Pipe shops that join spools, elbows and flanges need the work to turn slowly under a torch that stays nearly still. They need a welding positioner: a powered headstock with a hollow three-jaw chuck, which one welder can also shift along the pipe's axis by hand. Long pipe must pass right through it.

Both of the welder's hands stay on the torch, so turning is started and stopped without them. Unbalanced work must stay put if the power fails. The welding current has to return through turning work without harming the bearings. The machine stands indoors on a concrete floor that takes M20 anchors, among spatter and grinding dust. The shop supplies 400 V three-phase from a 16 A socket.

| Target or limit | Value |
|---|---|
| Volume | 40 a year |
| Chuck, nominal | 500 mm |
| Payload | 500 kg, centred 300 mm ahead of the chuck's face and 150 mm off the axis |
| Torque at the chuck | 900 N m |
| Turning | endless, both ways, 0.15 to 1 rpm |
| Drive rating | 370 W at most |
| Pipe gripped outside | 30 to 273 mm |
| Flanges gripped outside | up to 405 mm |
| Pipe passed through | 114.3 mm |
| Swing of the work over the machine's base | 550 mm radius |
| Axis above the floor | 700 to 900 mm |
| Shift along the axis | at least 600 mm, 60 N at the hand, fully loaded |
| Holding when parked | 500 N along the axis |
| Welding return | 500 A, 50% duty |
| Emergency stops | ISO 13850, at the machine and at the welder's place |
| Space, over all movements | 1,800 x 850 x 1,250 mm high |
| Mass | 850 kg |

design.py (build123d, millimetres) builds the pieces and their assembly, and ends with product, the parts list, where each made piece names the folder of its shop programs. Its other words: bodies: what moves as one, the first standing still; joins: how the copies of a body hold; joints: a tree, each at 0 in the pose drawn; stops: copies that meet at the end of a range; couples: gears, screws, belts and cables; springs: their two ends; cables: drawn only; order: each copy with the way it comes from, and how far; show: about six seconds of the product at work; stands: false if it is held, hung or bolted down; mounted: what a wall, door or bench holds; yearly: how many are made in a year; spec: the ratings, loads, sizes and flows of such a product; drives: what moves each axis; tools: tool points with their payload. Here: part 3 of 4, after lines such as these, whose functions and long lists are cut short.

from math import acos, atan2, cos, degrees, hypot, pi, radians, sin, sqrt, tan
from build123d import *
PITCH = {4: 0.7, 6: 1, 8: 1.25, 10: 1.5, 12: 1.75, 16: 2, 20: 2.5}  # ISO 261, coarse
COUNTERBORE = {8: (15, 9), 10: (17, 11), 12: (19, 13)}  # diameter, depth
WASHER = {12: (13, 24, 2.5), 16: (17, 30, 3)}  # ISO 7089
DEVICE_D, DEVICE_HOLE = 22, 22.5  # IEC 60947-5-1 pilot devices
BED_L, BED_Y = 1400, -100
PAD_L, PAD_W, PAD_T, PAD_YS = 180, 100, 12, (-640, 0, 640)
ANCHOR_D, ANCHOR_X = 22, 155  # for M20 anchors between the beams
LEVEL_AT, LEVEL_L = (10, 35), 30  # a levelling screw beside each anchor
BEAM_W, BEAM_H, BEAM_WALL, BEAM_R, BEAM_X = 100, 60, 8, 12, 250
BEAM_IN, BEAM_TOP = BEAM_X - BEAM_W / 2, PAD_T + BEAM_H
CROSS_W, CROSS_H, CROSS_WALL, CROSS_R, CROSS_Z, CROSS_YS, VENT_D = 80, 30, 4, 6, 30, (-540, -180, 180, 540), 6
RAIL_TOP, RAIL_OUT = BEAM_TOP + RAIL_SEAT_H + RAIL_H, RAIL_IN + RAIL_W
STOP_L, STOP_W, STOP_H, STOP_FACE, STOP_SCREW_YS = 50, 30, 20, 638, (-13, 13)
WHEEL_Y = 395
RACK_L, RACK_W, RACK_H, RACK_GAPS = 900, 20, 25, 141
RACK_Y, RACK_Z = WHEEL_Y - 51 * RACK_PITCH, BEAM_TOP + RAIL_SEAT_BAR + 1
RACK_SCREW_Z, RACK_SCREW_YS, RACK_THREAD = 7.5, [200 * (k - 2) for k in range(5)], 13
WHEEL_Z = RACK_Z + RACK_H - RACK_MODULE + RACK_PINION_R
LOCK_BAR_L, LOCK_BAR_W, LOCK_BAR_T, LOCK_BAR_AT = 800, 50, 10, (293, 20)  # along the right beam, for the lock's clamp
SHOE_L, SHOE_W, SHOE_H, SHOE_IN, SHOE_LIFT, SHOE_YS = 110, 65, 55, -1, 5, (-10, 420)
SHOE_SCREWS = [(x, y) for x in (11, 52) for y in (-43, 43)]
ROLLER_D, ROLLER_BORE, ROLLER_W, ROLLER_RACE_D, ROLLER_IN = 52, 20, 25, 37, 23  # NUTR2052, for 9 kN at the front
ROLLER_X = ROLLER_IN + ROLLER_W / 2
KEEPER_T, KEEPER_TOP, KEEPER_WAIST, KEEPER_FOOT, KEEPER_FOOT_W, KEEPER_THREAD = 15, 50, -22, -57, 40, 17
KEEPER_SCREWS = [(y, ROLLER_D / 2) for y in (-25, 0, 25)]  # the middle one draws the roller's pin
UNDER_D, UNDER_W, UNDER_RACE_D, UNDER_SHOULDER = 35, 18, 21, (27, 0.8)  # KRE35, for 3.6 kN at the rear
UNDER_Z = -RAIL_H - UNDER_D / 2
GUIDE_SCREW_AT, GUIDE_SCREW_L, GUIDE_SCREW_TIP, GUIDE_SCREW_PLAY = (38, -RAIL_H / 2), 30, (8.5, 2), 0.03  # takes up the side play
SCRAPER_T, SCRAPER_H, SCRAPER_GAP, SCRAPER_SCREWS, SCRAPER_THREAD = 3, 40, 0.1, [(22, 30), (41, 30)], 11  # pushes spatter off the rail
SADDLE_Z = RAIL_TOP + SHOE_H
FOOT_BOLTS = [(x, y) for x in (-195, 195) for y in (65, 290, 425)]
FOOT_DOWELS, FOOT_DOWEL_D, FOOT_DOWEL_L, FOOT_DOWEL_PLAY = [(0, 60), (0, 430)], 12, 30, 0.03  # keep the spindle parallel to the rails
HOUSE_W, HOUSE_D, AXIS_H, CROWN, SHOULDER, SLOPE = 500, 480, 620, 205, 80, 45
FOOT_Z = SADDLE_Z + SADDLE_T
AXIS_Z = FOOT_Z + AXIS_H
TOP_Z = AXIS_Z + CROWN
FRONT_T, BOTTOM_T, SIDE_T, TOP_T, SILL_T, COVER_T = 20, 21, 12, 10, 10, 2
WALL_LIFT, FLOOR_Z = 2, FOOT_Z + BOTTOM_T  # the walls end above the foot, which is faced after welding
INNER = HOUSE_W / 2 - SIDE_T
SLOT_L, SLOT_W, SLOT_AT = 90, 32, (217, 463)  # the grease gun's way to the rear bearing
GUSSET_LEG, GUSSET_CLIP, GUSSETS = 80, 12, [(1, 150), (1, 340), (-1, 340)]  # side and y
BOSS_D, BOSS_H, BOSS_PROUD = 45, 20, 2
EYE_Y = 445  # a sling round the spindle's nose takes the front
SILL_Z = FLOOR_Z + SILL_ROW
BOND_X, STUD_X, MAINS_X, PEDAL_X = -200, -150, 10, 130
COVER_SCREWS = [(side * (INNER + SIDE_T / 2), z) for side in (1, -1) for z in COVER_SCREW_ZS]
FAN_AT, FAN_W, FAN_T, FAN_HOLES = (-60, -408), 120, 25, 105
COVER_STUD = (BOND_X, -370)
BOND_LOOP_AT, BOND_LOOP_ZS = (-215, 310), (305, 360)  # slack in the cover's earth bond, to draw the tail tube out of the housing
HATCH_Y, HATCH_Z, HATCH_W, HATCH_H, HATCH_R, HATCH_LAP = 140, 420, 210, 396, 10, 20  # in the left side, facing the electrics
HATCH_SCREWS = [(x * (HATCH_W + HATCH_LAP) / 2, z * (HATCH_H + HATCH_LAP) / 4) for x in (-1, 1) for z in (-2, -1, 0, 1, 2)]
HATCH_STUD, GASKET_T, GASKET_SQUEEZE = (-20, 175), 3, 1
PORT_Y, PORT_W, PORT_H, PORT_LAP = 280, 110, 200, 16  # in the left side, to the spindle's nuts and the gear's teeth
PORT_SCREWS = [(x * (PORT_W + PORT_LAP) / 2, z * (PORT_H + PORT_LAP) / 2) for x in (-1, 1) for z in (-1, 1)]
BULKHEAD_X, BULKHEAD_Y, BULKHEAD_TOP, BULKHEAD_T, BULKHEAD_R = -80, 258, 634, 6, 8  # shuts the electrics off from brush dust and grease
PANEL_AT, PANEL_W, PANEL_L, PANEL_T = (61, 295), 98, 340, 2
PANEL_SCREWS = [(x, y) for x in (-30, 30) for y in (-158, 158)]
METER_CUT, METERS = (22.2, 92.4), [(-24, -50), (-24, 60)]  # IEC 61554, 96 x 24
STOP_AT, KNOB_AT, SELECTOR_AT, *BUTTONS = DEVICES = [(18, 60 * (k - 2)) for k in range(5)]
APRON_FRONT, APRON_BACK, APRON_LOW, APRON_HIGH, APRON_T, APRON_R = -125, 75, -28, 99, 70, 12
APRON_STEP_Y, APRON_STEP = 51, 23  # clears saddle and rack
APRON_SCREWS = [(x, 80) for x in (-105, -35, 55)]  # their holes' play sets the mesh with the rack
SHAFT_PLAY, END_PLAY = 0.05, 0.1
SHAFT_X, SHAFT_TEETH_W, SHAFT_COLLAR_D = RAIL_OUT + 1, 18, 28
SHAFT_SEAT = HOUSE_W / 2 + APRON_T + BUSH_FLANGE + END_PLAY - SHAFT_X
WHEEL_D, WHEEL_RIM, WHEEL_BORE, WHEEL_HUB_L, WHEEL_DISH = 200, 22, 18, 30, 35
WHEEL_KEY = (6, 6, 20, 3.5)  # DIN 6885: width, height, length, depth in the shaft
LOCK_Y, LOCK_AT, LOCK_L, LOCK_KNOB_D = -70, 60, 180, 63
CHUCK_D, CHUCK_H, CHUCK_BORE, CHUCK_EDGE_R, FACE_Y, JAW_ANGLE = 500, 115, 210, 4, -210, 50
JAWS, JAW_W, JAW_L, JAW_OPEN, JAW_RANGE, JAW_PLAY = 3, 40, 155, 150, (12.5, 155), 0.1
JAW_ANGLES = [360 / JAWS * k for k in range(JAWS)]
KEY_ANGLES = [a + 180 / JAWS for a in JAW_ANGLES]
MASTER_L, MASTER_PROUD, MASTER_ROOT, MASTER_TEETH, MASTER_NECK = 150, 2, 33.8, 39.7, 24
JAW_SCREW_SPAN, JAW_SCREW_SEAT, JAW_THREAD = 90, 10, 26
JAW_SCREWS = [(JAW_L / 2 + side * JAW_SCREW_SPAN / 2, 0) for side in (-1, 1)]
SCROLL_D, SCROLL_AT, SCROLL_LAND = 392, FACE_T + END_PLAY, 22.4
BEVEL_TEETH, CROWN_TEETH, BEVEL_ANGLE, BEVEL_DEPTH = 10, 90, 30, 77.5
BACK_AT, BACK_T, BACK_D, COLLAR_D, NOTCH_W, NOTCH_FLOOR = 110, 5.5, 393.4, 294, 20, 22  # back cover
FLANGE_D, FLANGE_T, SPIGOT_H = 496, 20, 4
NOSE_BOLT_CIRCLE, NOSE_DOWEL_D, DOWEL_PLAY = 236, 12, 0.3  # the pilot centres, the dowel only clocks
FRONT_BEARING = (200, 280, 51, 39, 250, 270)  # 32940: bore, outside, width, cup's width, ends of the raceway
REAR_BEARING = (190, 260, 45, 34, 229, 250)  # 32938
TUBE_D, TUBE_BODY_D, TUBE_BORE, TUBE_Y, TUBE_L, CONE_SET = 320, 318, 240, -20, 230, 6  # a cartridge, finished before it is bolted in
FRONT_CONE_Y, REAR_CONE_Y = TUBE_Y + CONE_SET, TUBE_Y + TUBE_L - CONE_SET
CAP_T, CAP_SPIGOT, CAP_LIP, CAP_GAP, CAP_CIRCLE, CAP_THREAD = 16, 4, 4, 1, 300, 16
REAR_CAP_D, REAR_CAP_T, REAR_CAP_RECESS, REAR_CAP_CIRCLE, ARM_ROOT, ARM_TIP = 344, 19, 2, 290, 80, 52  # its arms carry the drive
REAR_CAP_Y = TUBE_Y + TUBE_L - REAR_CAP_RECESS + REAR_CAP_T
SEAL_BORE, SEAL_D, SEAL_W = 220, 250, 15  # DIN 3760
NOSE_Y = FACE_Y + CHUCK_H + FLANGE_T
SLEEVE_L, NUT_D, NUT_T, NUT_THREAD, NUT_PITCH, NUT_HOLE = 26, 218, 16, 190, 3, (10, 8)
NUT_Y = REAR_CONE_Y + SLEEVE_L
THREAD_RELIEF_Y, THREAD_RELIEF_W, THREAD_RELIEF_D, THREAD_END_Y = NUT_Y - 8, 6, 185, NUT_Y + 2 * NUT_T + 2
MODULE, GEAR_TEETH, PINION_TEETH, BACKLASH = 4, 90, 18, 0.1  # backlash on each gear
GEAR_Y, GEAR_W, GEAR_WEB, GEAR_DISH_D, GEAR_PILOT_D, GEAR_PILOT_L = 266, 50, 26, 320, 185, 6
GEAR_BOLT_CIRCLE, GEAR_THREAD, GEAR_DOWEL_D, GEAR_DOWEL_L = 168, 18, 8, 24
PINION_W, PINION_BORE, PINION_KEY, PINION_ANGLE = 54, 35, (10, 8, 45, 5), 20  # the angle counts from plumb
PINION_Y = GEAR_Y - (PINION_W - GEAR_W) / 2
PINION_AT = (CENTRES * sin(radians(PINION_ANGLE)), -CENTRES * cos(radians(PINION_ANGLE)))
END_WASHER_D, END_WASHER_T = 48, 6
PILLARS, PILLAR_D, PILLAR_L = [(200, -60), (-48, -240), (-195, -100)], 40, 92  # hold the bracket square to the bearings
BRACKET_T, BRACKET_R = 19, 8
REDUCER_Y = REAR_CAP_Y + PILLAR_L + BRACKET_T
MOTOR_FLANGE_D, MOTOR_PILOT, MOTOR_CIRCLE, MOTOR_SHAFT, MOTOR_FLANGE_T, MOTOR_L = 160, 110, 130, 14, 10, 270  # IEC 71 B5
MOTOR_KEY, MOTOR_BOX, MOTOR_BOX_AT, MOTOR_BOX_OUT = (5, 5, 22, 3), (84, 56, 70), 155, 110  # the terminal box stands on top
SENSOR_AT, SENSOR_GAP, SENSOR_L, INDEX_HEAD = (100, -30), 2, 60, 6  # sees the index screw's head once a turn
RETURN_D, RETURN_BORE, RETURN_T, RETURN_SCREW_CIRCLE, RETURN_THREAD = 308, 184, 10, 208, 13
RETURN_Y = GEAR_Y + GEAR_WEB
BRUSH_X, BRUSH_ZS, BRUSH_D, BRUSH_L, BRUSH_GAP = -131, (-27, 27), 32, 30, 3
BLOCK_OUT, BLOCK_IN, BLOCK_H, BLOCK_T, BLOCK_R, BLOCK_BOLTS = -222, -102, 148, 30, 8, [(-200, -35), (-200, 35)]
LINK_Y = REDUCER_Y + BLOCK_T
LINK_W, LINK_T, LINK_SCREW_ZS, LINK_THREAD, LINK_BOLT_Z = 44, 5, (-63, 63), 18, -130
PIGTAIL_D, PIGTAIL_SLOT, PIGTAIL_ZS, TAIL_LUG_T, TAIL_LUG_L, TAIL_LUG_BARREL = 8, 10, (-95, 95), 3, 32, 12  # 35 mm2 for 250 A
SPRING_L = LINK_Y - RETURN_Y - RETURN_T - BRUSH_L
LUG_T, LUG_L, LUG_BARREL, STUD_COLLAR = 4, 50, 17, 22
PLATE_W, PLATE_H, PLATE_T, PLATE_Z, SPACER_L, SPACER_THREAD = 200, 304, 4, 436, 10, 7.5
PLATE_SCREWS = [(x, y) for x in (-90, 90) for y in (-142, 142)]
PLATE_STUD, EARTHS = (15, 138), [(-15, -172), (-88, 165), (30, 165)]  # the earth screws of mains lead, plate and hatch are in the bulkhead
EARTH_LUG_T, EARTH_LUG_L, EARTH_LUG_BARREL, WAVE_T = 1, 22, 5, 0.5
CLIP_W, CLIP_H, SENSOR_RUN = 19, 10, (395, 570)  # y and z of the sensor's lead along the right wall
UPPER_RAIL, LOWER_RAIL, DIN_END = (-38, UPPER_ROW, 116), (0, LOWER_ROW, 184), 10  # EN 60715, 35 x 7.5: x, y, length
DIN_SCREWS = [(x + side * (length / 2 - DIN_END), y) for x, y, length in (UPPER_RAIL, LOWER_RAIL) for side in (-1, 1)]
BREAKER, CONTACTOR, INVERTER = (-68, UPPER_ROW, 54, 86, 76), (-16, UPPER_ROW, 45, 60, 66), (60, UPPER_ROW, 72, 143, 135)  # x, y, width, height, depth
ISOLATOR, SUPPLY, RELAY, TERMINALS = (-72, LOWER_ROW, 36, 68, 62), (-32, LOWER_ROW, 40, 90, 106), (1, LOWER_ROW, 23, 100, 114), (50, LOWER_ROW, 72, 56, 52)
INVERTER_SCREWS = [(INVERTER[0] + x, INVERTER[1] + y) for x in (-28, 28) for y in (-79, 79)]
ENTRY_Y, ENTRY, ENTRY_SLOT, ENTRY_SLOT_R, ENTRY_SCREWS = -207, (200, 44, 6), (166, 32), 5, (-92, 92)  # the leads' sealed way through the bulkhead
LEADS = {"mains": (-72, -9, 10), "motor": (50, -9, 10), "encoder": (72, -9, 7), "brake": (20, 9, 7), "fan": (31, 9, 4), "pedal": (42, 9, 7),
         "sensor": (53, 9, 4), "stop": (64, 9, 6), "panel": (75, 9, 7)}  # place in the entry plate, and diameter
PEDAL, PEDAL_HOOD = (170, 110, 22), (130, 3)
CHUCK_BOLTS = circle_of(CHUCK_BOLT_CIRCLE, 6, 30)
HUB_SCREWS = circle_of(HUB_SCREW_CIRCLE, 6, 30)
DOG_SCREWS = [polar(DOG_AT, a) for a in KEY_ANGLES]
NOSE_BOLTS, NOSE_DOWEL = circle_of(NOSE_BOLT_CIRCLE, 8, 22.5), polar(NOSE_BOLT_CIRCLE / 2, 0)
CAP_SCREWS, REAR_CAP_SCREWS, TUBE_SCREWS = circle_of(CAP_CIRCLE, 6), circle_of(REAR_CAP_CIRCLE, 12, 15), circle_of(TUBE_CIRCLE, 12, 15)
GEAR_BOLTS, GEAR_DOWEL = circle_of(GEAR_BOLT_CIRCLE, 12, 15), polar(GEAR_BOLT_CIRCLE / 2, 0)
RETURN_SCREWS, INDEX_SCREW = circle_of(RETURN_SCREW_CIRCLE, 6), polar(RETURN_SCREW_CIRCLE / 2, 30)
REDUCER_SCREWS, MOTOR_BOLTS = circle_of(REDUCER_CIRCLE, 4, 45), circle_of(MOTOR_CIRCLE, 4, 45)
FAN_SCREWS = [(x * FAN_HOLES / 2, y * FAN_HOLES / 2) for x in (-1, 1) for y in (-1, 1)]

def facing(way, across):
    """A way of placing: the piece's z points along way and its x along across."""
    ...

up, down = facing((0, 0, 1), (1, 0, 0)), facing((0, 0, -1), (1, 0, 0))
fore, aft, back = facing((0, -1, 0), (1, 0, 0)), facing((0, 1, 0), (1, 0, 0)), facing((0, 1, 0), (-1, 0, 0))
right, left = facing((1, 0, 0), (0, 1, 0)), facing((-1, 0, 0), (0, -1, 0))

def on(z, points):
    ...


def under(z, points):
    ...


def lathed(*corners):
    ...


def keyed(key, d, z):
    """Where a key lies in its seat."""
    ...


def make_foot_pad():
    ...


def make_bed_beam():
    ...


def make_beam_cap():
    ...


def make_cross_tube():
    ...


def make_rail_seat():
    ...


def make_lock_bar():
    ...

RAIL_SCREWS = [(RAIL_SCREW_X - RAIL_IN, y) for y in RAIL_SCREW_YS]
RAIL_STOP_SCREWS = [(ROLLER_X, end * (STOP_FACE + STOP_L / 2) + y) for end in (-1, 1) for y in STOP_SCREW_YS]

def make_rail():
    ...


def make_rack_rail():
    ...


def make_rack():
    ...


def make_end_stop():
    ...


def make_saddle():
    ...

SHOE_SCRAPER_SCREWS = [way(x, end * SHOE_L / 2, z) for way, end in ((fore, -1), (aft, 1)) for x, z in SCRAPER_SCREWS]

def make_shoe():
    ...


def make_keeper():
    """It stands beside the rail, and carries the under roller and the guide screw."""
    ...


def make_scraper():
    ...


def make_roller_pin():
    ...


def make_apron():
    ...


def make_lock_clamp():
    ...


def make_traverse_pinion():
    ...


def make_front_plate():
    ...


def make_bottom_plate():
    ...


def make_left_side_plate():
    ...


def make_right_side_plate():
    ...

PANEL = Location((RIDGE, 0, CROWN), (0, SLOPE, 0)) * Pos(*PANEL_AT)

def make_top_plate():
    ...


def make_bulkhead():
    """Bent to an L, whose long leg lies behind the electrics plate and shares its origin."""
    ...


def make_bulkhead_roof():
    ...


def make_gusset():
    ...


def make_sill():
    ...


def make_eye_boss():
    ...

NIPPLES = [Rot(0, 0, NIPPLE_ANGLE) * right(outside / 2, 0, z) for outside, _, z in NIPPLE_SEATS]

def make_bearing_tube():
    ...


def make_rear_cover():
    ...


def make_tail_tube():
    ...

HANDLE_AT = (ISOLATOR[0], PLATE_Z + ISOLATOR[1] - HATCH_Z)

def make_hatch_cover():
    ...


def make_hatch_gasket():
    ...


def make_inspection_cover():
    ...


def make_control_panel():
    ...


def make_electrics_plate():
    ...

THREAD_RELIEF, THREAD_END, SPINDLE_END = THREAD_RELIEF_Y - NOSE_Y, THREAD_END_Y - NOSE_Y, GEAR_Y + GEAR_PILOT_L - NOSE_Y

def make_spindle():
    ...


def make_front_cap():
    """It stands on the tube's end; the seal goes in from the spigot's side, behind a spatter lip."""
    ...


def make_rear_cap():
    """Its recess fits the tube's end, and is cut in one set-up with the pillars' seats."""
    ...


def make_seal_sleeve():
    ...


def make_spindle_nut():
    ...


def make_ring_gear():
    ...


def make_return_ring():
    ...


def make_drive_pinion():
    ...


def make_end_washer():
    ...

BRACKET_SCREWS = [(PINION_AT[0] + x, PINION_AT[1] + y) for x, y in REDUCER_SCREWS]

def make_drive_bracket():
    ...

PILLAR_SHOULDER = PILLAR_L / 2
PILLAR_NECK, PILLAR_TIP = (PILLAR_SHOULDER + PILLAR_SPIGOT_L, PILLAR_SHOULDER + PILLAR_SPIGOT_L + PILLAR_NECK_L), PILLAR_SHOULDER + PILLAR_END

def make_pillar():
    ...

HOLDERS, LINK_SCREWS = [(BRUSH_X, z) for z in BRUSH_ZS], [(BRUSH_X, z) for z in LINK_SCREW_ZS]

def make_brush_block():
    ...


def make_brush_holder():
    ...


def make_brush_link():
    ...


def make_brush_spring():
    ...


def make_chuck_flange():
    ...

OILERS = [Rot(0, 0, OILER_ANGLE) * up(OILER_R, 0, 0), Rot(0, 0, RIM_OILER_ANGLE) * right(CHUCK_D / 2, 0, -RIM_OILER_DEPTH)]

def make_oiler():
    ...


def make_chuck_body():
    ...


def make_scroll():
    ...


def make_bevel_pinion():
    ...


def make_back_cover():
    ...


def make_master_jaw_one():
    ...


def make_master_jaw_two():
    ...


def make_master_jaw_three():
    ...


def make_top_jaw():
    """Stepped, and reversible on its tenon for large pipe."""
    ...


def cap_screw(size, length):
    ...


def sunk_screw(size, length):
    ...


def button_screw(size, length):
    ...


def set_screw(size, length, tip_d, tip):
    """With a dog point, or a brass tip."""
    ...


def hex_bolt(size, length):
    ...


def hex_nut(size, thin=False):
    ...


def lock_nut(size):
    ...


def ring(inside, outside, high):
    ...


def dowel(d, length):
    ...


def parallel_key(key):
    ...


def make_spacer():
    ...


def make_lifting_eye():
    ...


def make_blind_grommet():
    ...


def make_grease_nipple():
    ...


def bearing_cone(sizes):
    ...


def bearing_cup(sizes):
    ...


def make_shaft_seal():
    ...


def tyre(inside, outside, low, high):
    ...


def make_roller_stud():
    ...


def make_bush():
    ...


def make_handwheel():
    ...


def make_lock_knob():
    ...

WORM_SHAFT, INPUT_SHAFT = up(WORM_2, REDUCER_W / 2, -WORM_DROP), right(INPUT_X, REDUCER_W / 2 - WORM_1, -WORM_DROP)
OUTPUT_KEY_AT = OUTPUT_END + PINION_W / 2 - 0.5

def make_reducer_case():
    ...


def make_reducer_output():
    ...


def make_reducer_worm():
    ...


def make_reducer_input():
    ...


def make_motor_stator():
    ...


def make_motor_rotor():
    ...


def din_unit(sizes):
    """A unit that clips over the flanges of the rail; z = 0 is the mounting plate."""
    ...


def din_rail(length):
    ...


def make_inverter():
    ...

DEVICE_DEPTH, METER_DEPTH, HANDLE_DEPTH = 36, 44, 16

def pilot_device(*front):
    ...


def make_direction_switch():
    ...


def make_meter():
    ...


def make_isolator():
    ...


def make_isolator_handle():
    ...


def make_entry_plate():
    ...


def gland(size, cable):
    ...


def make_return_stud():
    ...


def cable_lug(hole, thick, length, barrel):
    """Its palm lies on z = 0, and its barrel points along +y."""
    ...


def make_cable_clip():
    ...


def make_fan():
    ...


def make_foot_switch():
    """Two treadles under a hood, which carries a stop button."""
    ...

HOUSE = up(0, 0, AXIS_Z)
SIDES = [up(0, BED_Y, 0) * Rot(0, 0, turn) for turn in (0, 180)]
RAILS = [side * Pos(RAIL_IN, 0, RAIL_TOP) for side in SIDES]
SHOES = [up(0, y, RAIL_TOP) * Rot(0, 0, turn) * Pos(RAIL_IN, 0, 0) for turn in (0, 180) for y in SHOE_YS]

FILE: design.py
PADS = [side * Pos(ANCHOR_X, y, 0) for side in SIDES for y in PAD_YS]
ROLLERS = [shoe * right(ROLLER_IN, 0, ROLLER_D / 2) for shoe in SHOES]
KEEPERS = [shoe * right(SHOE_IN - KEEPER_T, 0, 0) for shoe in SHOES]
UNDER_ROLLERS = [keeper * Pos(0, UNDER_Z, KEEPER_T) for keeper in KEEPERS]
SCRAPERS = [shoe * fore(0, y, 0) for shoe in SHOES for y in (-SHOE_L / 2, SHOE_L / 2 + SCRAPER_T)]
APRON, SHAFT = right(HOUSE_W / 2, WHEEL_Y, WHEEL_Z), right(SHAFT_X, WHEEL_Y, WHEEL_Z)
CLAMP = up(HOUSE_W / 2 + LOCK_AT, WHEEL_Y + LOCK_Y, BEAM_TOP + LOCK_BAR_T)
LOCK = CLAMP * Pos(0, 0, LOCK_L)
TUBE = aft(0, TUBE_Y, AXIS_Z)
FRONT_CAP, REAR_CAP = fore(0, TUBE_Y, AXIS_Z), fore(0, REAR_CAP_Y, AXIS_Z)
FRONT_CONE, REAR_CONE = aft(0, FRONT_CONE_Y, AXIS_Z), fore(0, REAR_CONE_Y, AXIS_Z)
SPINDLE = aft(0, 0, AXIS_Z) * Rot(0, 0, -JAW_ANGLE)
CHUCK = fore(0, FACE_Y, AXIS_Z) * Rot(0, 0, JAW_ANGLE)
JAW_PLACES = [CHUCK * Rot(0, 0, a) * Pos(JAW_OPEN, 0, 0) for a in JAW_ANGLES]
BEVELS = [CHUCK * Rot(0, 0, a) * facing((1, 0, 0), (0, 0, 1))(0, 0, -BEVEL_DEPTH) * Rot(0, 0, 180 / BEVEL_TEETH) for a in KEY_ANGLES]
REDUCER = up(PINION_AT[0], REDUCER_Y, AXIS_Z + PINION_AT[1])
MESH = 90 - PINION_ANGLE
OUTPUT = REDUCER * aft(0, 0, 0) * Rot(0, 0, MESH + 180 + 180 / PINION_TEETH + (MESH + JAW_ANGLE) * GEAR_TEETH / PINION_TEETH)
MOTOR = REDUCER * INPUT_SHAFT
BRACKET, BLOCK = fore(0, REDUCER_Y, AXIS_Z), aft(0, REDUCER_Y, AXIS_Z)
PILLAR_PLACES = [REAR_CAP * Pos(*at, -PILLAR_SHOULDER) for at in PILLARS]
PILLAR_SEATS = [at * way(0, 0, end * (PILLAR_SHOULDER + thick)) for way, end, thick in ((up, 1, REAR_CAP_T), (down, -1, BRACKET_T)) for at in PILLAR_PLACES]
SENSOR = aft(SENSOR_AT[0], RETURN_Y + RETURN_T + INDEX_HEAD + SENSOR_GAP, AXIS_Z + SENSOR_AT[1])
LINK = back(BRUSH_X, LINK_Y, AXIS_Z)
BULKHEAD = left(BULKHEAD_X, HATCH_Y, PLATE_Z)
PLATE, ENTRY_PLATE = BULKHEAD * Pos(0, 0, BULKHEAD_T + SPACER_L + PLATE_T), BULKHEAD * Pos(0, ENTRY_Y, BULKHEAD_T)
PANEL_FACE = HOUSE * PANEL * Pos(0, 0, PANEL_T)
COVER = fore(0, HOUSE_D + COVER_T, AXIS_Z)
FAN = COVER * Pos(*FAN_AT, COVER_T)
GASKET, PORT = left(-HOUSE_W / 2, HATCH_Y, HATCH_Z), left(-HOUSE_W / 2, PORT_Y, AXIS_Z)
HATCH = GASKET * Pos(0, 0, GASKET_T - GASKET_SQUEEZE)
HANDLE = HATCH * Pos(*HANDLE_AT, COVER_T)
SILL_BOND = fore(BOND_X, HOUSE_D - SILL_T, SILL_Z)
MAINS_EARTH, PLATE_FRAME_BOND, HATCH_FRAME_BOND = (BULKHEAD * Pos(*at, BULKHEAD_T) * Rot(0, 0, turn) for at, turn in zip(EARTHS, (90, -90, -90)))
PLATE_BOND, COVER_BOND, HATCH_BOND = PLATE * Pos(*PLATE_STUD) * Rot(0, 0, 90), COVER * Pos(*COVER_STUD, COVER_T) * Rot(0, 0, 180), HATCH * down(*HATCH_STUD, 0) * Rot(0, 0, -90)
EARTH_SCREWS, EARTH_STUDS = [SILL_BOND, MAINS_EARTH, PLATE_FRAME_BOND, HATCH_FRAME_BOND], [PLATE_BOND, COVER_BOND, HATCH_BOND]
WALL_CLIPS = {"sensor": (400,), "stop": (720, 460), "panel": (660, 340)}  # heights on each lead's way down the right wall
CLIPS = [left(INNER, SENSOR_RUN[0], SENSOR_RUN[1] + 75) * Rot(0, 0, 90), *[left(INNER, y, SENSOR_RUN[1]) for y in (300, 150)],
         *[left(INNER, HATCH_Y - LEADS[name][0], z) * Rot(0, 0, 90) for name, heights in WALL_CLIPS.items() for z in heights]]
PLUG_AT, PEDAL_AT = (-130, 770, 30), (-50, 960, 0)  # on the floor behind the bed
STOP_BUTTONS = [PANEL_FACE * Pos(*STOP_AT), up(*PEDAL_AT) * Pos(0, 0, PEDAL_HOOD[0])]


def on_sill(x):
    return back(x, HOUSE_D, SILL_Z)


if __name__ == "__main__":
    pad, beam, beam_cap, cross_tube, rail_seat, end_stop = make_foot_pad(), make_bed_beam(), make_beam_cap(), make_cross_tube(), make_rail_seat(), make_end_stop()
    shoe, keeper, scraper, pin, stud = make_shoe(), make_keeper(), make_scraper(), make_roller_pin(), make_roller_stud()
    roller, race = tyre(ROLLER_RACE_D, ROLLER_D, 0.5, ROLLER_W - 0.5), ring(ROLLER_BORE, ROLLER_RACE_D, ROLLER_W)
    under_roller = tyre(UNDER_RACE_D, UNDER_D, UNDER_SHOULDER[1] + END_PLAY, UNDER_SHOULDER[1] + UNDER_W - END_PLAY)
    gusset, pillar, clip, nipple, oiler = make_gusset(), make_pillar(), make_cable_clip(), make_grease_nipple(), make_oiler()
    bush, seal, nut, bevel, top_jaw = make_bush(), make_shaft_seal(), make_spindle_nut(), make_bevel_pinion(), make_top_jaw()
    stop_button = pilot_device((22, 3), (22, 14), (40, 14), (40, 24, 4), (0, 26))
    holder, spring, brush, spacer, meter = make_brush_holder(), make_brush_spring(), dowel(BRUSH_D, BRUSH_L), make_spacer(), make_meter()
    lug, button, device_nut = cable_lug(13, LUG_T, LUG_L, LUG_BARREL), pilot_device((18, 3), (18, 4), (0, 4)), ring(DEVICE_D, 28, 5)
    tail_lug, earth_lug = cable_lug(8.4, TAIL_LUG_T, TAIL_LUG_L, TAIL_LUG_BARREL), cable_lug(6.4, EARTH_LUG_T, EARTH_LUG_L, EARTH_LUG_BARREL)
    washer = {size: ring(*sizes) for size, sizes in WASHER.items()}
    assembly = Compound(children=[
        *[at * pad for at in PADS],  # Foot pad
        *[at * Pos(*LEVEL_AT, LEVEL_L) * hex_bolt(12, LEVEL_L) for at in PADS],  # Levelling screw
        *[at * Pos(*LEVEL_AT, PAD_T) * hex_nut(12, thin=True) for at in PADS],  # Levelling nut
        *[side * Pos(BEAM_X, 0, PAD_T + BEAM_H / 2) * beam for side in SIDES],  # Bed beam
        *[way(x, BED_Y + end * BED_L / 2, PAD_T + BEAM_H / 2) * beam_cap for way, end in ((fore, -1), (aft, 1)) for x in (BEAM_X, -BEAM_X)],  # Beam cap
        *[up(0, BED_Y + y, CROSS_Z) * cross_tube for y in CROSS_YS],  # Cross tube
        *[side * Pos(BEAM_IN, 0, BEAM_TOP) * rail_seat for side in SIDES],  # Rail seat
        up(*LOCK_BAR_AT, BEAM_TOP) * make_lock_bar(),  # Lock bar-1
        RAILS[0] * make_rack_rail(),  # Rack rail-1
        RAILS[1] * make_rail(),  # Rail-1
        *[rail * at * cap_screw(8, 25) for rail in RAILS for at in on(-COUNTERBORE[8][1], RAIL_SCREWS)],  # Rail screw
        up(RAIL_OUT, RACK_Y, RACK_Z) * make_rack(),  # Rack-1
        *[right(RAIL_OUT + RACK_W, RACK_Y + y, RACK_Z + RACK_SCREW_Z) * cap_screw(6, 30) for y in RACK_SCREW_YS],  # Rack screw
        *[rail * Pos(ROLLER_X, end * (STOP_FACE + STOP_L / 2), 0) * end_stop for rail in RAILS for end in (-1, 1)],  # End stop
        *[rail * at * cap_screw(8, 35) for rail in RAILS for at in on(STOP_H, RAIL_STOP_SCREWS)],  # Stop screw
        up(0, 0, SADDLE_Z) * make_saddle(),  # Saddle-1
        *[at * shoe for at in SHOES],  # Shoe
        *[at * hole * cap_screw(10, 55) for at in SHOES for hole in under(SHOE_LIFT + COUNTERBORE[10][1], SHOE_SCREWS)],  # Shoe screw
        *[at * roller for at in ROLLERS],  # Roller
        *[at * race for at in ROLLERS],  # Roller race
        *[at * Pos(0, 0, -ROLLER_IN) * pin for at in ROLLERS],  # Roller pin
        *[at * keeper for at in KEEPERS],  # Keeper
        *[at * hole * cap_screw(10, 30) for at in KEEPERS for hole in under(0, KEEPER_SCREWS)],  # Keeper screw
        *[at * under_roller for at in UNDER_ROLLERS],  # Under roller
        *[at * stud for at in UNDER_ROLLERS],  # Roller stud
        *[at * down(0, UNDER_Z, 0) * washer[16] for at in KEEPERS],  # Stud washer
        *[at * down(0, UNDER_Z, -WASHER[16][2]) * hex_nut(16, thin=True) for at in KEEPERS],  # Stud nut
        *[at * down(*GUIDE_SCREW_AT, KEEPER_T - SHOE_IN - GUIDE_SCREW_PLAY - GUIDE_SCREW_L) * set_screw(12, GUIDE_SCREW_L, *GUIDE_SCREW_TIP) for at in KEEPERS],  # Guide screw
        *[at * down(*GUIDE_SCREW_AT, 0) * hex_nut(12, thin=True) for at in KEEPERS],  # Guide nut
        *[at * scraper for at in SCRAPERS],  # Scraper
        *[at * hole * Pos(0, 0, SCRAPER_T) * button_screw(6, 12) for at in SHOES for hole in SHOE_SCRAPER_SCREWS],  # Scraper screw
        *[at * dowel(FOOT_DOWEL_D, FOOT_DOWEL_L) for at in on(FOOT_Z - FOOT_DOWEL_L / 2, FOOT_DOWELS)],  # Foot dowel
        up(0, 0, FOOT_Z) * make_bottom_plate(),  # Bottom plate-1
        fore(0, FRONT_T, AXIS_Z) * make_front_plate(),  # Front plate-1
        right(-HOUSE_W / 2, 0, FOOT_Z) * make_left_side_plate(),  # Left side plate-1
        right(INNER, 0, FOOT_Z) * make_right_side_plate(),  # Right side plate-1
        HOUSE * make_top_plate(),  # Top plate-1
        BULKHEAD * make_bulkhead(),  # Bulkhead-1
        up(BULKHEAD_X, BULKHEAD_Y, BULKHEAD_TOP) * make_bulkhead_roof(),  # Bulkhead roof-1
        *[(back if side > 0 else fore)(side * INNER, y - side * SIDE_T / 2, FLOOR_Z) * gusset for side, y in GUSSETS],  # Gusset
        fore(0, HOUSE_D, SILL_Z) * make_sill(),  # Sill-1
        up(0, EYE_Y, TOP_Z + BOSS_PROUD - BOSS_H) * make_eye_boss(),  # Eye boss-1
        up(0, EYE_Y, TOP_Z + BOSS_PROUD) * make_lifting_eye(),  # Lifting eye-1
        TUBE * make_bearing_tube(),  # Bearing tube-1
        *[TUBE * at * cap_screw(12, 35) for at in under(0, TUBE_SCREWS)],  # Tube screw
        *[TUBE * at * nipple for at in NIPPLES],  # Grease nipple
        right(HOUSE_W / 2, 0, FOOT_Z) * Pos(*SLOT_AT) * make_blind_grommet(),  # Blind grommet-1
        *[at * washer[16] for at in on(FLOOR_Z, FOOT_BOLTS)],  # Foot washer
        *[at * hex_bolt(16, 40) for at in on(FLOOR_Z + WASHER[16][2], FOOT_BOLTS)],  # Foot bolt
        APRON * make_apron(),  # Apron-1
        *[APRON * at * bush for at in (down(0, 0, APRON_STEP), up(0, 0, APRON_T))],  # Bush
        *[APRON * at * cap_screw(10, 70) for at in on(APRON_T - COUNTERBORE[10][1], APRON_SCREWS)],  # Apron screw
        SHAFT * make_traverse_pinion(),  # Traverse pinion-1
        SHAFT * keyed(WHEEL_KEY, WHEEL_BORE, SHAFT_SEAT + WHEEL_HUB_L / 2) * parallel_key(WHEEL_KEY),  # Wheel key-1
        SHAFT * Pos(0, 0, SHAFT_SEAT) * make_handwheel(),  # Handwheel-1
        SHAFT * Pos(0, 0, SHAFT_SEAT + WHEEL_HUB_L) * ring(6.4, 28, 3),  # Wheel washer-1
        SHAFT * Pos(0, 0, SHAFT_SEAT + WHEEL_HUB_L + 3) * cap_screw(6, 16),  # Wheel screw-1
        CLAMP * make_lock_clamp(),  # Lock clamp-1
        LOCK * make_lock_knob(),  # Lock knob-1

        FRONT_CONE * bearing_cup(FRONT_BEARING),  # Front cup-1
        FRONT_CONE * bearing_cone(FRONT_BEARING),  # Front cone-1
        REAR_CONE * bearing_cup(REAR_BEARING),  # Rear cup-1
        REAR_CONE * bearing_cone(REAR_BEARING),  # Rear cone-1
        FRONT_CAP * make_front_cap(),  # Front cap-1
        REAR_CAP * make_rear_cap(),  # Rear cap-1
        *[at * seal for at in (FRONT_CAP * Pos(0, 0, CAP_T - CAP_LIP - SEAL_W), REAR_CAP * down(0, 0, REAR_CAP_T - REAR_CAP_RECESS))],  # Shaft seal
        *[FRONT_CAP * at * cap_screw(8, 30) for at in on(CAP_T, CAP_SCREWS)],  # Cap screw
        *[REAR_CAP * at * cap_screw(8, 20) for at in under(COUNTERBORE[8][1], REAR_CAP_SCREWS)],  # Rear cap screw
        SPINDLE * Pos(0, 0, NOSE_Y) * make_spindle(),  # Spindle-1
        SPINDLE * Pos(0, 0, REAR_CONE_Y) * make_seal_sleeve(),  # Seal sleeve-1
        *[SPINDLE * Pos(0, 0, NUT_Y + k * NUT_T) * Rot(0, 0, 15 * k) * nut for k in (0, 1)],  # Spindle nut
        SPINDLE * Pos(0, 0, GEAR_Y) * make_ring_gear(),  # Ring gear-1
        *[SPINDLE * at * cap_screw(8, 35) for at in on(RETURN_Y, GEAR_BOLTS)],  # Gear screw
        SPINDLE * Pos(*GEAR_DOWEL, GEAR_Y + GEAR_PILOT_L - GEAR_DOWEL_L / 2) * dowel(GEAR_DOWEL_D, GEAR_DOWEL_L),  # Gear dowel-1
        SPINDLE * Pos(0, 0, RETURN_Y) * make_return_ring(),  # Return ring-1
        *[SPINDLE * at * sunk_screw(6, 20) for at in on(RETURN_Y + RETURN_T, RETURN_SCREWS)],  # Ring screw
        SPINDLE * Pos(*INDEX_SCREW, RETURN_Y + RETURN_T) * cap_screw(6, 20),  # Index screw-1
        CHUCK * Pos(0, 0, -CHUCK_H) * make_chuck_flange(),  # Chuck flange-1
        *[CHUCK * at * cap_screw(12, 30) for at in on(SPIGOT_H - CHUCK_H - COUNTERBORE[12][1], NOSE_BOLTS)],  # Flange screw
        SPINDLE * Pos(*NOSE_DOWEL, NOSE_Y - 16) * dowel(NOSE_DOWEL_D, 40),  # Flange dowel-1
        CHUCK * make_chuck_body(),  # Chuck body-1
        *[CHUCK * at * oiler for at in OILERS],  # Oiler
        *[CHUCK * at * hex_bolt(16, 45) for at in under(-CHUCK_H - FLANGE_T, CHUCK_BOLTS)],  # Chuck bolt
        CHUCK * Pos(0, 0, -SCROLL_AT) * make_scroll(),  # Scroll-1
        *[at * bevel for at in BEVELS],  # Bevel pinion
        *[CHUCK * at * set_screw(8, 16, 5.5, 4) for at in under(-CHUCK_H, DOG_SCREWS)],  # Dog screw
        CHUCK * Pos(0, 0, -BACK_AT) * make_back_cover(),  # Back cover-1
        *[CHUCK * at * sunk_screw(8, 30) for at in under(-BACK_AT, HUB_SCREWS)],  # Back cover screw
        JAW_PLACES[0] * make_master_jaw_one(),  # Master jaw one-1
        JAW_PLACES[1] * make_master_jaw_two(),  # Master jaw two-1
        JAW_PLACES[2] * make_master_jaw_three(),  # Master jaw three-1
        *[at * Pos(0, 0, MASTER_PROUD) * top_jaw for at in JAW_PLACES],  # Top jaw
        *[at * hole * cap_screw(12, 30) for at in JAW_PLACES for hole in on(MASTER_PROUD + JAW_SCREW_SEAT, JAW_SCREWS)],  # Jaw screw
        *[at * pillar for at in PILLAR_PLACES],  # Pillar
        BRACKET * make_drive_bracket(),  # Drive bracket-1
        *[at * washer[16] for at in PILLAR_SEATS],  # Pillar washer
        *[at * Pos(0, 0, WASHER[16][2]) * hex_nut(16) for at in PILLAR_SEATS],  # Pillar nut
        REDUCER * make_reducer_case(),  # Reducer case-1
        OUTPUT * make_reducer_output(),  # Reducer output-1
        REDUCER * WORM_SHAFT * make_reducer_worm(),  # Reducer worm-1
        MOTOR * make_reducer_input(),  # Reducer input-1
        *[BRACKET * at * sunk_screw(10, 35) for at in on(BRACKET_T, BRACKET_SCREWS)],  # Reducer screw
        MOTOR * make_motor_stator(),  # Motor stator-1
        MOTOR * make_motor_rotor(),  # Motor rotor-1
        *[MOTOR * at * hex_bolt(8, 20) for at in under(-MOTOR_FLANGE_T, MOTOR_BOLTS)],  # Motor bolt
        OUTPUT * keyed(PINION_KEY, PINION_BORE, OUTPUT_KEY_AT) * parallel_key(PINION_KEY),  # Pinion key-1
        OUTPUT * Pos(0, 0, PINION_Y - REDUCER_Y) * make_drive_pinion(),  # Drive pinion-1
        OUTPUT * down(0, 0, PINION_Y - REDUCER_Y) * make_end_washer(),  # End washer-1
        OUTPUT * down(0, 0, PINION_Y - REDUCER_Y - END_WASHER_T) * hex_bolt(12, 30),  # Pinion bolt-1
        SENSOR * dowel(12, SENSOR_L),  # Index sensor-1
        aft(SENSOR_AT[0], REDUCER_Y, AXIS_Z + SENSOR_AT[1]) * hex_nut(12, thin=True),  # Sensor nut-1
        BLOCK * make_brush_block(),  # Brush block-1
        *[BLOCK * at * washer[12] for at in on(BLOCK_T, BLOCK_BOLTS)],  # Block washer
        *[BLOCK * at * cap_screw(12, 50) for at in on(BLOCK_T + WASHER[12][2], BLOCK_BOLTS)],  # Block screw
        *[BLOCK * at * holder for at in on(BLOCK_T, HOLDERS)],  # Brush holder
        *[BLOCK * at * brush for at in on(BLOCK_T - SPRING_L - BRUSH_L, HOLDERS)],  # Brush
        *[BLOCK * at * spring for at in on(BLOCK_T - SPRING_L, HOLDERS)],  # Brush spring
        LINK * make_brush_link(),  # Brush link-1
        *[BLOCK * at * cap_screw(6, 20) for at in on(BLOCK_T + LINK_T, LINK_SCREWS)],  # Link screw
        *[LINK * Pos(0, z, LINK_T) * Rot(0, 0, -90) * tail_lug for z in PIGTAIL_ZS],  # Pigtail lug
        *[LINK * down(0, z, 0) * hex_bolt(8, 16) for z in PIGTAIL_ZS],  # Pigtail bolt
        *[LINK * Pos(0, z, LINK_T + TAIL_LUG_T) * hex_nut(8) for z in PIGTAIL_ZS],  # Pigtail nut
        LINK * Pos(0, LINK_BOLT_Z, LINK_T) * Rot(0, 0, 180) * lug,  # Cable lug-1
        fore(STUD_X, HOUSE_D - STUD_COLLAR, SILL_Z) * lug,  # Cable lug-2
        LINK * Pos(0, LINK_BOLT_Z, LINK_T + LUG_T) * hex_bolt(12, 25),  # Lug bolt-1
        LINK * down(0, LINK_BOLT_Z, 0) * hex_nut(12),  # Lug nut-1
        fore(STUD_X, HOUSE_D - STUD_COLLAR - LUG_T, SILL_Z) * hex_nut(12),  # Lug nut-2
        on_sill(STUD_X) * Pos(0, 0, 16) * hex_nut(12),  # Lug nut-3
        on_sill(STUD_X) * make_return_stud(),  # Return stud-1
        on_sill(MAINS_X) * gland(20, 10),  # Mains gland-1
        on_sill(PEDAL_X) * gland(16, 7),  # Pedal gland-1
        *[at * earth_lug for at in EARTH_SCREWS + EARTH_STUDS],  # Earth lug
        *[at * Pos(0, 0, EARTH_LUG_T) * ring(6.4, 12, WAVE_T) for at in EARTH_SCREWS],  # Earth washer
        *[at * Pos(0, 0, EARTH_LUG_T + WAVE_T) * cap_screw(6, 10) for at in EARTH_SCREWS],  # Earth screw
        *[at * down(0, 0, -sheet) * button_screw(6, 12) for at, sheet in zip(EARTH_STUDS, (PLATE_T, COVER_T, COVER_T))],  # Earth stud
        *[at * Pos(0, 0, EARTH_LUG_T) * lock_nut(6) for at in EARTH_STUDS],  # Earth nut
        *[at * clip for at in CLIPS],  # Cable clip
        *[PLATE * at * spacer for at in on(-PLATE_T - SPACER_L, PLATE_SCREWS)],  # Spacer
        PLATE * Pos(0, 0, -PLATE_T) * make_electrics_plate(),  # Electrics plate-1
        *[PLATE * at * cap_screw(6, 10) for at in on(0, PLATE_SCREWS)],  # Plate screw
        PLATE * Pos(*INVERTER[:2]) * make_inverter(),  # Inverter-1
        PLATE * Pos(*LOWER_RAIL[:2]) * din_rail(LOWER_RAIL[2]),  # DIN rail-1
        PLATE * Pos(*UPPER_RAIL[:2]) * din_rail(UPPER_RAIL[2]),  # Upper DIN rail-1
        *[PLATE * at * cap_screw(4, 8) for at in on(3, INVERTER_SCREWS) + on(1, DIN_SCREWS)],  # Unit screw
        PLATE * Pos(*BREAKER[:2]) * din_unit(BREAKER),  # Breaker-1
        PLATE * Pos(*CONTACTOR[:2]) * din_unit(CONTACTOR),  # Brake contactor-1
        PLATE * Pos(*ISOLATOR[:2]) * make_isolator(),  # Isolator-1
        PLATE * Pos(*SUPPLY[:2]) * din_unit(SUPPLY),  # Power supply-1
        PLATE * Pos(*RELAY[:2]) * din_unit(RELAY),  # Safety relay-1
        PLATE * Pos(*TERMINALS[:2]) * din_unit(TERMINALS),  # Terminal block-1
        ENTRY_PLATE * make_entry_plate(),  # Entry plate-1
        *[ENTRY_PLATE * Pos(x, 0, ENTRY[2]) * cap_screw(4, 12) for x in ENTRY_SCREWS],  # Entry screw
        HOUSE * PANEL * make_control_panel(),  # Control panel-1
        *[PANEL_FACE * at * button_screw(6, 12) for at in on(0, PANEL_SCREWS)],  # Panel screw
        PANEL_FACE * Pos(*METERS[0]) * meter,  # Speed readout-1
        PANEL_FACE * Pos(*METERS[1]) * meter,  # Weld timer-1
        PANEL_FACE * Pos(*KNOB_AT) * pilot_device((26, 3), (24, 18, 2), (0, 18)),  # Speed knob-1
        PANEL_FACE * Pos(*SELECTOR_AT) * make_direction_switch(),  # Direction switch-1
        *[PANEL_FACE * at * button for at in on(0, BUTTONS)],  # Push button
        *[at * stop_button for at in STOP_BUTTONS],  # Stop button
        HANDLE * make_isolator_handle(),  # Isolator handle-1
        *[at * device_nut for at in [*(PANEL_FACE * p for p in under(-PANEL_T, DEVICES)), HANDLE * down(0, 0, -COVER_T), STOP_BUTTONS[1] * down(0, 0, -PEDAL_HOOD[1])]],  # Device nut
        COVER * make_rear_cover(),  # Rear cover-1
        COVER * Pos(0, 0, COVER_T) * make_tail_tube(),  # Tail tube-1
        *[COVER * at * button_screw(6, 12) for at in under(0, COVER_SCREWS)],  # Cover screw
        PORT * make_inspection_cover(),  # Inspection cover-1
        *[PORT * at * button_screw(6, 12) for at in on(COVER_T, PORT_SCREWS)],  # Inspection screw
        GASKET * make_hatch_gasket(),  # Hatch gasket-1
        HATCH * make_hatch_cover(),  # Hatch cover-1
        *[HATCH * at * button_screw(6, 12) for at in on(COVER_T, HATCH_SCREWS)],  # Hatch screw
        FAN * make_fan(),  # Fan-1
        *[FAN * at * cap_screw(4, 35) for at in under(-COVER_T, FAN_SCREWS)],  # Fan screw
        *[FAN * at * lock_nut(4) for at in on(FAN_T, FAN_SCREWS)],  # Fan nut
        fore(*PLUG_AT) * lathed((0, 0), (24, 0), (36, 24), (52, 40), (60, 84), (60, 90), (48, 90), (48, 126), (43, 126), (43, 92), (0, 92)),  # Mains plug-1
        up(*PEDAL_AT) * make_foot_switch(),  # Foot switch-1
    ])


# ================================================================ cables
def run(d, finish, *corners, body="carriage"):
    """A cable in straight runs between its corners, with bends of four diameters' radius."""
    spots = [Vector(c) for c in corners]
    ways = [(b - a).normalized() for a, b in zip(spots, spots[1:])]
    through = [(spots[0], ways[0])]
    for spot, before, after in zip(spots[1:], ways, ways[1:]):
        reach = 4 * d * tan(radians(before.get_angle(after)) / 2)
        through += [(spot - before * reach, before), (spot + after * reach, after)]
    return {"d": d, "finish": finish, "through": [[body, list(at), list(way)] for at, way in [*through, (spots[-1], ways[-1])]]}


def jumper(d, finish, a, b, level):
    """From one terminal to another, by way of a level run above or below them."""
    return run(d, finish, a, (a[0], a[1], level), (b[0], b[1], level), b)


def terminal(unit, end, x, depth):
    """On the top (1) or bottom (-1) of a unit on the electrics plate, at that x and so far out from the plate."""
    return tuple((PLATE * Pos(x, unit[1] + end * unit[3] / 2, depth)).position)


def behind(at, depth):
    return tuple((PANEL_FACE * Pos(*at, -depth)).position)


def entry(name, x):
    """At that x, in line with the lead's hole in the entry plate."""
    _, y, z = (ENTRY_PLATE * Pos(*LEADS[name][:2])).position
    return x, y, z


def lead_in(name, finish, unit, depth, *outside):
    """By these corners to the entry plate, through it, and up to its terminal."""
    x, _, d = LEADS[name]
    end = terminal(unit, -1, x, depth)
    return run(d, finish, *outside, entry(name, end[0]), end)


def down_wall(name, z):
    """From that height down the right wall, through the lead's clips."""
    foot = entry(name, INNER - CLIP_H)
    return (*foot[:2], z), foot


def from_motor(name, out, z, x):
    """From the front of the motor's terminal box down to the floor, and along it at that x."""
    box_x, box_y, _ = (MOTOR * Pos(-MOTOR_BOX[0] / 2, 0, out - MOTOR_BOX_AT)).position
    turn, foot = box_y - 4 * LEADS[name][2] - 2, entry(name, x)
    return (box_x, box_y, z), (box_x, turn, z), (x, turn, z - 60), (x, turn, foot[2]), foot


def bond(first, last, *between):
    """An earth wire of 2.5 mm2 from the barrel of one lug to that of another."""
    start, end = ([tuple((lug * Pos(0, EARTH_LUG_L + out, EARTH_LUG_BARREL / 2)).position) for out in (0, 15)] for lug in (first, last))
    return run(4, "green plastic", *start, *between, *end[::-1])


def lead(d, gland_x, end):
    """From a gland down to the floor."""
    x, y, z = end
    return {"d": d, "finish": "black rubber", "through": [
        ["carriage", [gland_x, HOUSE_D - SILL_T, SILL_Z], [0, 1, 0]], ["carriage", [gland_x, HOUSE_D + 40, SILL_Z], [0, 1, 0]],
        ["bed", [gland_x, y + 40, d / 2 + 1], [0, 1, 0]], ["bed", [(gland_x + x) / 2, y + 40 + abs(gland_x - x) / 2, d / 2 + 1], [-1, 0, 0]],
        ["bed", [x, y + 40, z], [0, -1, 0]], ["bed", [x, y, z], [0, -1, 0]]]}


def panel_lead(first, last):
    """From the back of one unit on the panel to that of the next; each is given by its terminal's place and depth."""
    step = (Vector(last[0]) - Vector(first[0])).normalized() * 7
    start, end = tuple(Vector(first[0]) + step)[:2], tuple(Vector(last[0]) - step)[:2]
    return run(4, "blue plastic", behind(start, first[1]), behind(start, 62), behind(end, 62), behind(end, last[1]))


READOUT_END, TIMER_END = (((x, y + 25), METER_DEPTH) for x, y in METERS)
PANEL_UNITS = [READOUT_END, *[(at, DEVICE_DEPTH) for at in DEVICES[1:]], TIMER_END]
LUG_Y, STUD_LUG_Y = LINK_Y + LINK_T + LUG_BARREL / 2, HOUSE_D - STUD_COLLAR - LUG_BARREL / 2
TAIL_LUG_Y, TAIL_LOOP_X, TAIL_LOOP_Y = LINK_Y + LINK_T + TAIL_LUG_BARREL / 2, -205, LINK_Y + 80
SENSOR_END, WALL_X = tuple((SENSOR * Pos(0, 0, SENSOR_L)).position), INNER - CLIP_H
PANEL_LOOM, STOP_LOOM = behind(KNOB_AT, 76), behind(STOP_AT, 64)

# Rails: 400 V 3-phase, 6 A, from the plug through isolator and breaker to inverter, power supply and brake contactor;
#        24 V DC, 2.5 A, from the power supply to the terminal block; welding return, 500 A at 50% duty.
# Motor, 0.8 A and 1.2 A peak: inverter, screened 4G1.5. Its encoder and thermistor: inverter's inputs, screened 4 x 2 x 0.25.
# Brake, 180 V DC, 0.15 A: contactor and rectifier, 3G0.75; the safety relay feeds the contactor's coil through the inverter's brake output.
# Stop buttons on panel and foot switch: two channels each, in series to the safety relay, which opens the inverter's torque-off inputs and the contactor.
# Panel, foot switch and index sensor: terminal block, and on to the inverter's control inputs. Fan, 0.2 A: terminal block.
# Earth: the mains lead's own screw in the bulkhead; a bond each to electrics plate, rear cover and hatch; the motor by its cable.
# Welding return: bare, bolted faces from chuck to ring, then brushes, link and stud, which are insulated so that the frame and its bearings are no way round them.
CABLES = [
    lead(10, MAINS_X, PLUG_AT),  # mains, 4G1.5
    lead(7, PEDAL_X, (PEDAL_AT[0], PEDAL_AT[1] + PEDAL[1] / 2, PEDAL[2] / 2)),
    lead_in("mains", "black rubber", ISOLATOR, 35, (MAINS_X, HOUSE_D - SILL_T, SILL_Z), (MAINS_X, 400, SILL_Z), entry("mains", MAINS_X)),
    lead_in("motor", "orange plastic", INVERTER, 95, *from_motor("motor", 22, 474, 35)),
    lead_in("encoder", "grey plastic", INVERTER, 120, *from_motor("encoder", 2, 492, 60)),
    lead_in("brake", "black rubber", TERMINALS, 25, *from_motor("brake", -18, 470, -20)),
    lead_in("fan", "black rubber", TERMINALS, 25, (-40, 467, AXIS_Z + FAN_AT[1] - FAN_W / 2), (-40, 467, 300), (80, 380, 260), entry("fan", 80)),
    lead_in("pedal", "black rubber", TERMINALS, 25, (PEDAL_X, HOUSE_D - SILL_T, SILL_Z), (PEDAL_X, 400, SILL_Z), entry("pedal", PEDAL_X)),
    lead_in("sensor", "black rubber", TERMINALS, 25, SENSOR_END, (SENSOR_END[0], SENSOR_RUN[0], SENSOR_END[2]), (WALL_X, SENSOR_RUN[0], SENSOR_END[2]), (WALL_X, *SENSOR_RUN),
            *down_wall("sensor", SENSOR_RUN[1])),
    lead_in("stop", "yellow plastic", TERMINALS, 25, behind(STOP_AT, DEVICE_DEPTH), STOP_LOOM, (*entry("stop", STOP_LOOM[0])[:2], STOP_LOOM[2]), *down_wall("stop", 820)),
    lead_in("panel", "grey plastic", TERMINALS, 25, behind(KNOB_AT, DEVICE_DEPTH), PANEL_LOOM, (*entry("panel", PANEL_LOOM[0])[:2], PANEL_LOOM[2]), *down_wall("panel", 850)),
    run(4, "green plastic", tuple((MAINS_EARTH * Pos(0, EARTH_LUG_L, EARTH_LUG_BARREL / 2)).position), tuple((MAINS_EARTH * Pos(0, 43, EARTH_LUG_BARREL / 2)).position),
        tuple((PLATE * Pos(-58, -160, 20)).position), terminal(ISOLATOR, -1, -58, 20)),  # the mains lead's earth core
    run(10, "black rubber", terminal(ISOLATOR, 1, -72, 30), terminal(BREAKER, -1, -72, 30)),
    jumper(8, "black rubber", terminal(BREAKER, 1, -84, 45), terminal(INVERTER, 1, 70, 70), 588),
    jumper(6, "black rubber", terminal(BREAKER, 1, -66, 25), terminal(SUPPLY, 1, -30, 84), 560),
    jumper(5, "black rubber", terminal(BREAKER, 1, -50, 14), terminal(CONTACTOR, 1, -6, 30), 546),
    jumper(4, "black rubber", terminal(CONTACTOR, -1, -24, 12), terminal(TERMINALS, 1, 19, 12), 410),  # brake
    jumper(6, "blue plastic", terminal(SUPPLY, -1, -32, 70), terminal(TERMINALS, -1, 25, 33), 270),  # 24 V
    jumper(4, "blue plastic", terminal(TERMINALS, 1, 19, 28), terminal(RELAY, 1, 6, 64), 412),  # stop circuits
    jumper(6, "grey plastic", terminal(RELAY, 1, 1, 88), terminal(INVERTER, 1, 45, 120), 578),  # torque off
    run(4, "blue plastic", terminal(RELAY, 1, -4, 42), terminal(CONTACTOR, -1, -4, 42)),  # contactor's coil
    jumper(5, "grey plastic", terminal(TERMINALS, 1, 34, 28), terminal(INVERTER, -1, 34, 70), 389),  # speed and direction
    *[panel_lead(*pair) for pair in zip(PANEL_UNITS, PANEL_UNITS[1:])],
    run(15, "black rubber", (BRUSH_X, LUG_Y, AXIS_Z + LINK_BOLT_Z - LUG_L), (BRUSH_X, LUG_Y, 595), (STUD_X, STUD_LUG_Y, 500), (STUD_X, STUD_LUG_Y, SILL_Z + LUG_L)),  # 70 mm2
    *[run(PIGTAIL_D, "black rubber", (BRUSH_X, LINK_Y - SPRING_L, AXIS_Z + z), (BRUSH_X, TAIL_LOOP_Y, AXIS_Z + z), (TAIL_LOOP_X, TAIL_LOOP_Y, AXIS_Z + bolt),
          (TAIL_LOOP_X, TAIL_LUG_Y, AXIS_Z + bolt), (BRUSH_X - TAIL_LUG_L, TAIL_LUG_Y, AXIS_Z + bolt)) for z, bolt in zip(BRUSH_ZS, PIGTAIL_ZS)],  # pigtails
    bond(SILL_BOND, COVER_BOND, *[(*BOND_LOOP_AT, z) for z in BOND_LOOP_ZS]), bond(PLATE_FRAME_BOND, PLATE_BOND, tuple((BULKHEAD * Pos(-38, 161, 28)).position)),
    bond(HATCH_FRAME_BOND, HATCH_BOND, (-125, 45, 610), (-215, 60, 605)),
]

# ================================================================ product
ORANGE, DARK, OILED, BRIGHT, BLACK = "#d23f22 paint", "#33302c paint", "#43352b steel", "steel", "blackened steel"
S235, C45, CRMO = "mild steel S235", "steel C45", "alloy steel 42CrMo4"
REDUCER_NAME = "double worm reducer NMRV 050/090, 300:1, 610 N m, with output shaft"
MOTOR_NAME = "brake motor IEC 71 B5, 400 V 250 W, 1400 rpm, 4 N m spring brake, thermistor, 1024-line encoder, with plugs"
CHUCK_NAME = "three-jaw scroll chuck K11-500, steel body, with master jaws and oilers"
ROLLER_NAME, UNDER_NAME = "yoke roller bearing NUTR2052", "stud roller bearing KRE35, with eccentric collar"
FRONT_NAME, REAR_NAME = "tapered roller bearing 32940", "tapered roller bearing 32938"
# 42CrMo4 comes heat-treated to 30 HRC, which bears the 610 MPa on the ring gear's flanks; the rails' tracks are hardened for 1,500 under a crowned roller.
MADE = {
    (S235, DARK): ["Foot pad", "Bed beam", "Beam cap", "Cross tube", "Rail seat", "Lock bar", "Saddle"],
    (S235, "#4c4540 paint"): ["Apron"],
    (S235, ORANGE): ["Bottom plate", "Front plate", "Left side plate", "Right side plate", "Top plate", "Bulkhead", "Bulkhead roof", "Gusset", "Sill", "Eye boss",
                     "Rear cover", "Tail tube", "Hatch cover", "Inspection cover", "Drive bracket"],
    ("structural steel S355", ORANGE): ["Bearing tube"],
    (S235, BLACK): ["Keeper", "Scraper", "End washer", "Rear cap"],
    (C45, BLACK): ["Rack", "End stop", "Shoe", "Roller pin", "Traverse pinion", "Lock clamp", "Front cap", "Seal sleeve", "Spindle nut", "Pillar", "Chuck flange"],
    (CRMO, BLACK): ["Rail", "Rack rail", "Spindle", "Ring gear", "Drive pinion", "Top jaw"],
    ("phosphor bronze", "bronze"): ["Return ring"],
    ("brass C360", "brass"): ["Brush holder"],
    ("copper", "copper"): ["Brush link"],
    ("phenolic laminate", "brown plastic"): ["Brush block"],
    ("spring steel", BRIGHT): ["Brush spring"],
    ("stainless steel 304", "stainless steel"): ["Control panel"],
    ("galvanised steel DX51D", "zinc steel"): ["Electrics plate"],
    ("foam", "black rubber"): ["Hatch gasket"],
}
STANDARD = {
    "Levelling screw": "ISO4017 M12x30", "Levelling nut": "ISO4035 M12", "Rail screw": "ISO4762 M8x25", "Rack screw": "ISO4762 M6x30", "Stop screw": "ISO4762 M8x35",
    "Shoe screw": "ISO4762 M10x55", "Keeper screw": "ISO4762 M10x30", "Stud washer": "ISO7089 M16", "Stud nut": "ISO4035 M16x1.5", "Guide nut": "ISO4035 M12", "Scraper screw": "ISO7380 M6x12",
    "Foot dowel": "ISO2338 12x30", "Foot washer": "ISO7089 M16", "Foot bolt": "ISO4017 M16x40", "Apron screw": "ISO4762 M10x70", "Wheel screw": "ISO4762 M6x16",
    "Tube screw": "ISO4762 M12x35", "Cap screw": "ISO4762 M8x30", "Rear cap screw": "ISO4762 M8x20", "Gear screw": "ISO4762 M8x35", "Gear dowel": "ISO2338 8x24",
    "Ring screw": "ISO10642 M6x20", "Index screw": "ISO4762 M6x20", "Flange screw": "ISO4762 M12x30", "Flange dowel": "ISO2338 12x40", "Chuck bolt": "ISO4017 M16x45",
    "Jaw screw": "ISO4762 M12x30", "Pillar washer": "ISO7089 M16", "Pillar nut": "ISO4032 M16", "Reducer screw": "ISO10642 M10x35",
    "Motor bolt": "ISO4017 M8x20", "Pinion bolt": "ISO4017 M12x30", "Sensor nut": "ISO4035 M12x1", "Block washer": "ISO7089 M12", "Block screw": "ISO4762 M12x50",
    "Link screw": "ISO4762 M6x20", "Lug bolt": "ISO4017 M12x25", "Lug nut": "ISO4032 M12", "Earth screw": "ISO4762 M6x10", "Plate screw": "ISO4762 M6x10",
    "Unit screw": "ISO4762 M4x8", "Entry screw": "ISO4762 M4x12", "Panel screw": "ISO7380 M6x12", "Cover screw": "ISO7380 M6x12", "Fan screw": "ISO4762 M4x35", "Fan nut": "ISO10511 M4",
    "Hatch screw": "ISO7380 M6x12", "Inspection screw": "ISO7380 M6x12", "Earth washer": "DIN137 M6", "Earth stud": "ISO7380 M6x12", "Earth nut": "ISO7040 M6",
    "Pigtail bolt": "ISO4017 M8x16", "Pigtail nut": "ISO4032 M8",
}


def thread(male, d, pitch, low, high, place=Location()):
    return {"male": male, "d": d, "pitch": pitch, "from": list((place * Pos(0, 0, high)).position), "to": list((place * Pos(0, 0, low)).position)}


def unit(name, finish, material, grams, *threads):
    return {"bought": name, "finish": finish, "material": material, "grams": grams, **({"threads": list(threads)} if threads else {})}


def each(name, count):
    return [f"{name}-{k + 1}" for k in range(count)]


def put(copies, way, travel):
    return {"put": [copies] if isinstance(copies, str) else copies, "from": list(way), "travel": travel}


def led(copies, *moves):
    """In by several straight moves, listed from the place outward."""
    return {"put": [copies] if isinstance(copies, str) else copies, "path": [list(move) for move in moves]}


def earth_stud(number, inward):
    return [put(f"Earth stud-{number}", -inward, 30), put(f"Earth lug-{len(EARTH_SCREWS) + number}", inward, 30), put(f"Earth nut-{number}", inward, 30)]


def outward(place, spot, travel):
    return ((place * Pos(*spot)).position - place.position).normalized() * travel


def hinge(name, on_body, moves, place, **more):
    return {"name": name, "type": "hinge", "on": on_body, "moves": moves, "at": list(place.position), "axis": list(place.z_axis.direction), **more}


pieces = {name: {"folder": name.lower().replace(" ", "_"), "material": material, "finish": finish} for (material, finish), names in MADE.items() for name in names}
pieces["Spindle"]["threads"] = [thread(True, NUT_THREAD, NUT_PITCH, THREAD_RELIEF + THREAD_RELIEF_W, THREAD_END)]
pieces["Spindle nut"]["threads"] = [thread(False, NUT_THREAD, NUT_PITCH, 0, NUT_T)]
pieces["Pillar"]["threads"] = [thread(True, 16, PITCH[16], end * PILLAR_NECK[1], end * PILLAR_TIP) for end in (-1, 1)]
pieces["Drive bracket"]["threads"] = [thread(False, 12, 1, 0, BRACKET_T, Pos(*SENSOR_AT))]
pieces |= {name: {"bought": size} for name, size in STANDARD.items()}
DEVICE_THREAD = thread(True, DEVICE_D, 1, -DEVICE_DEPTH, 0)
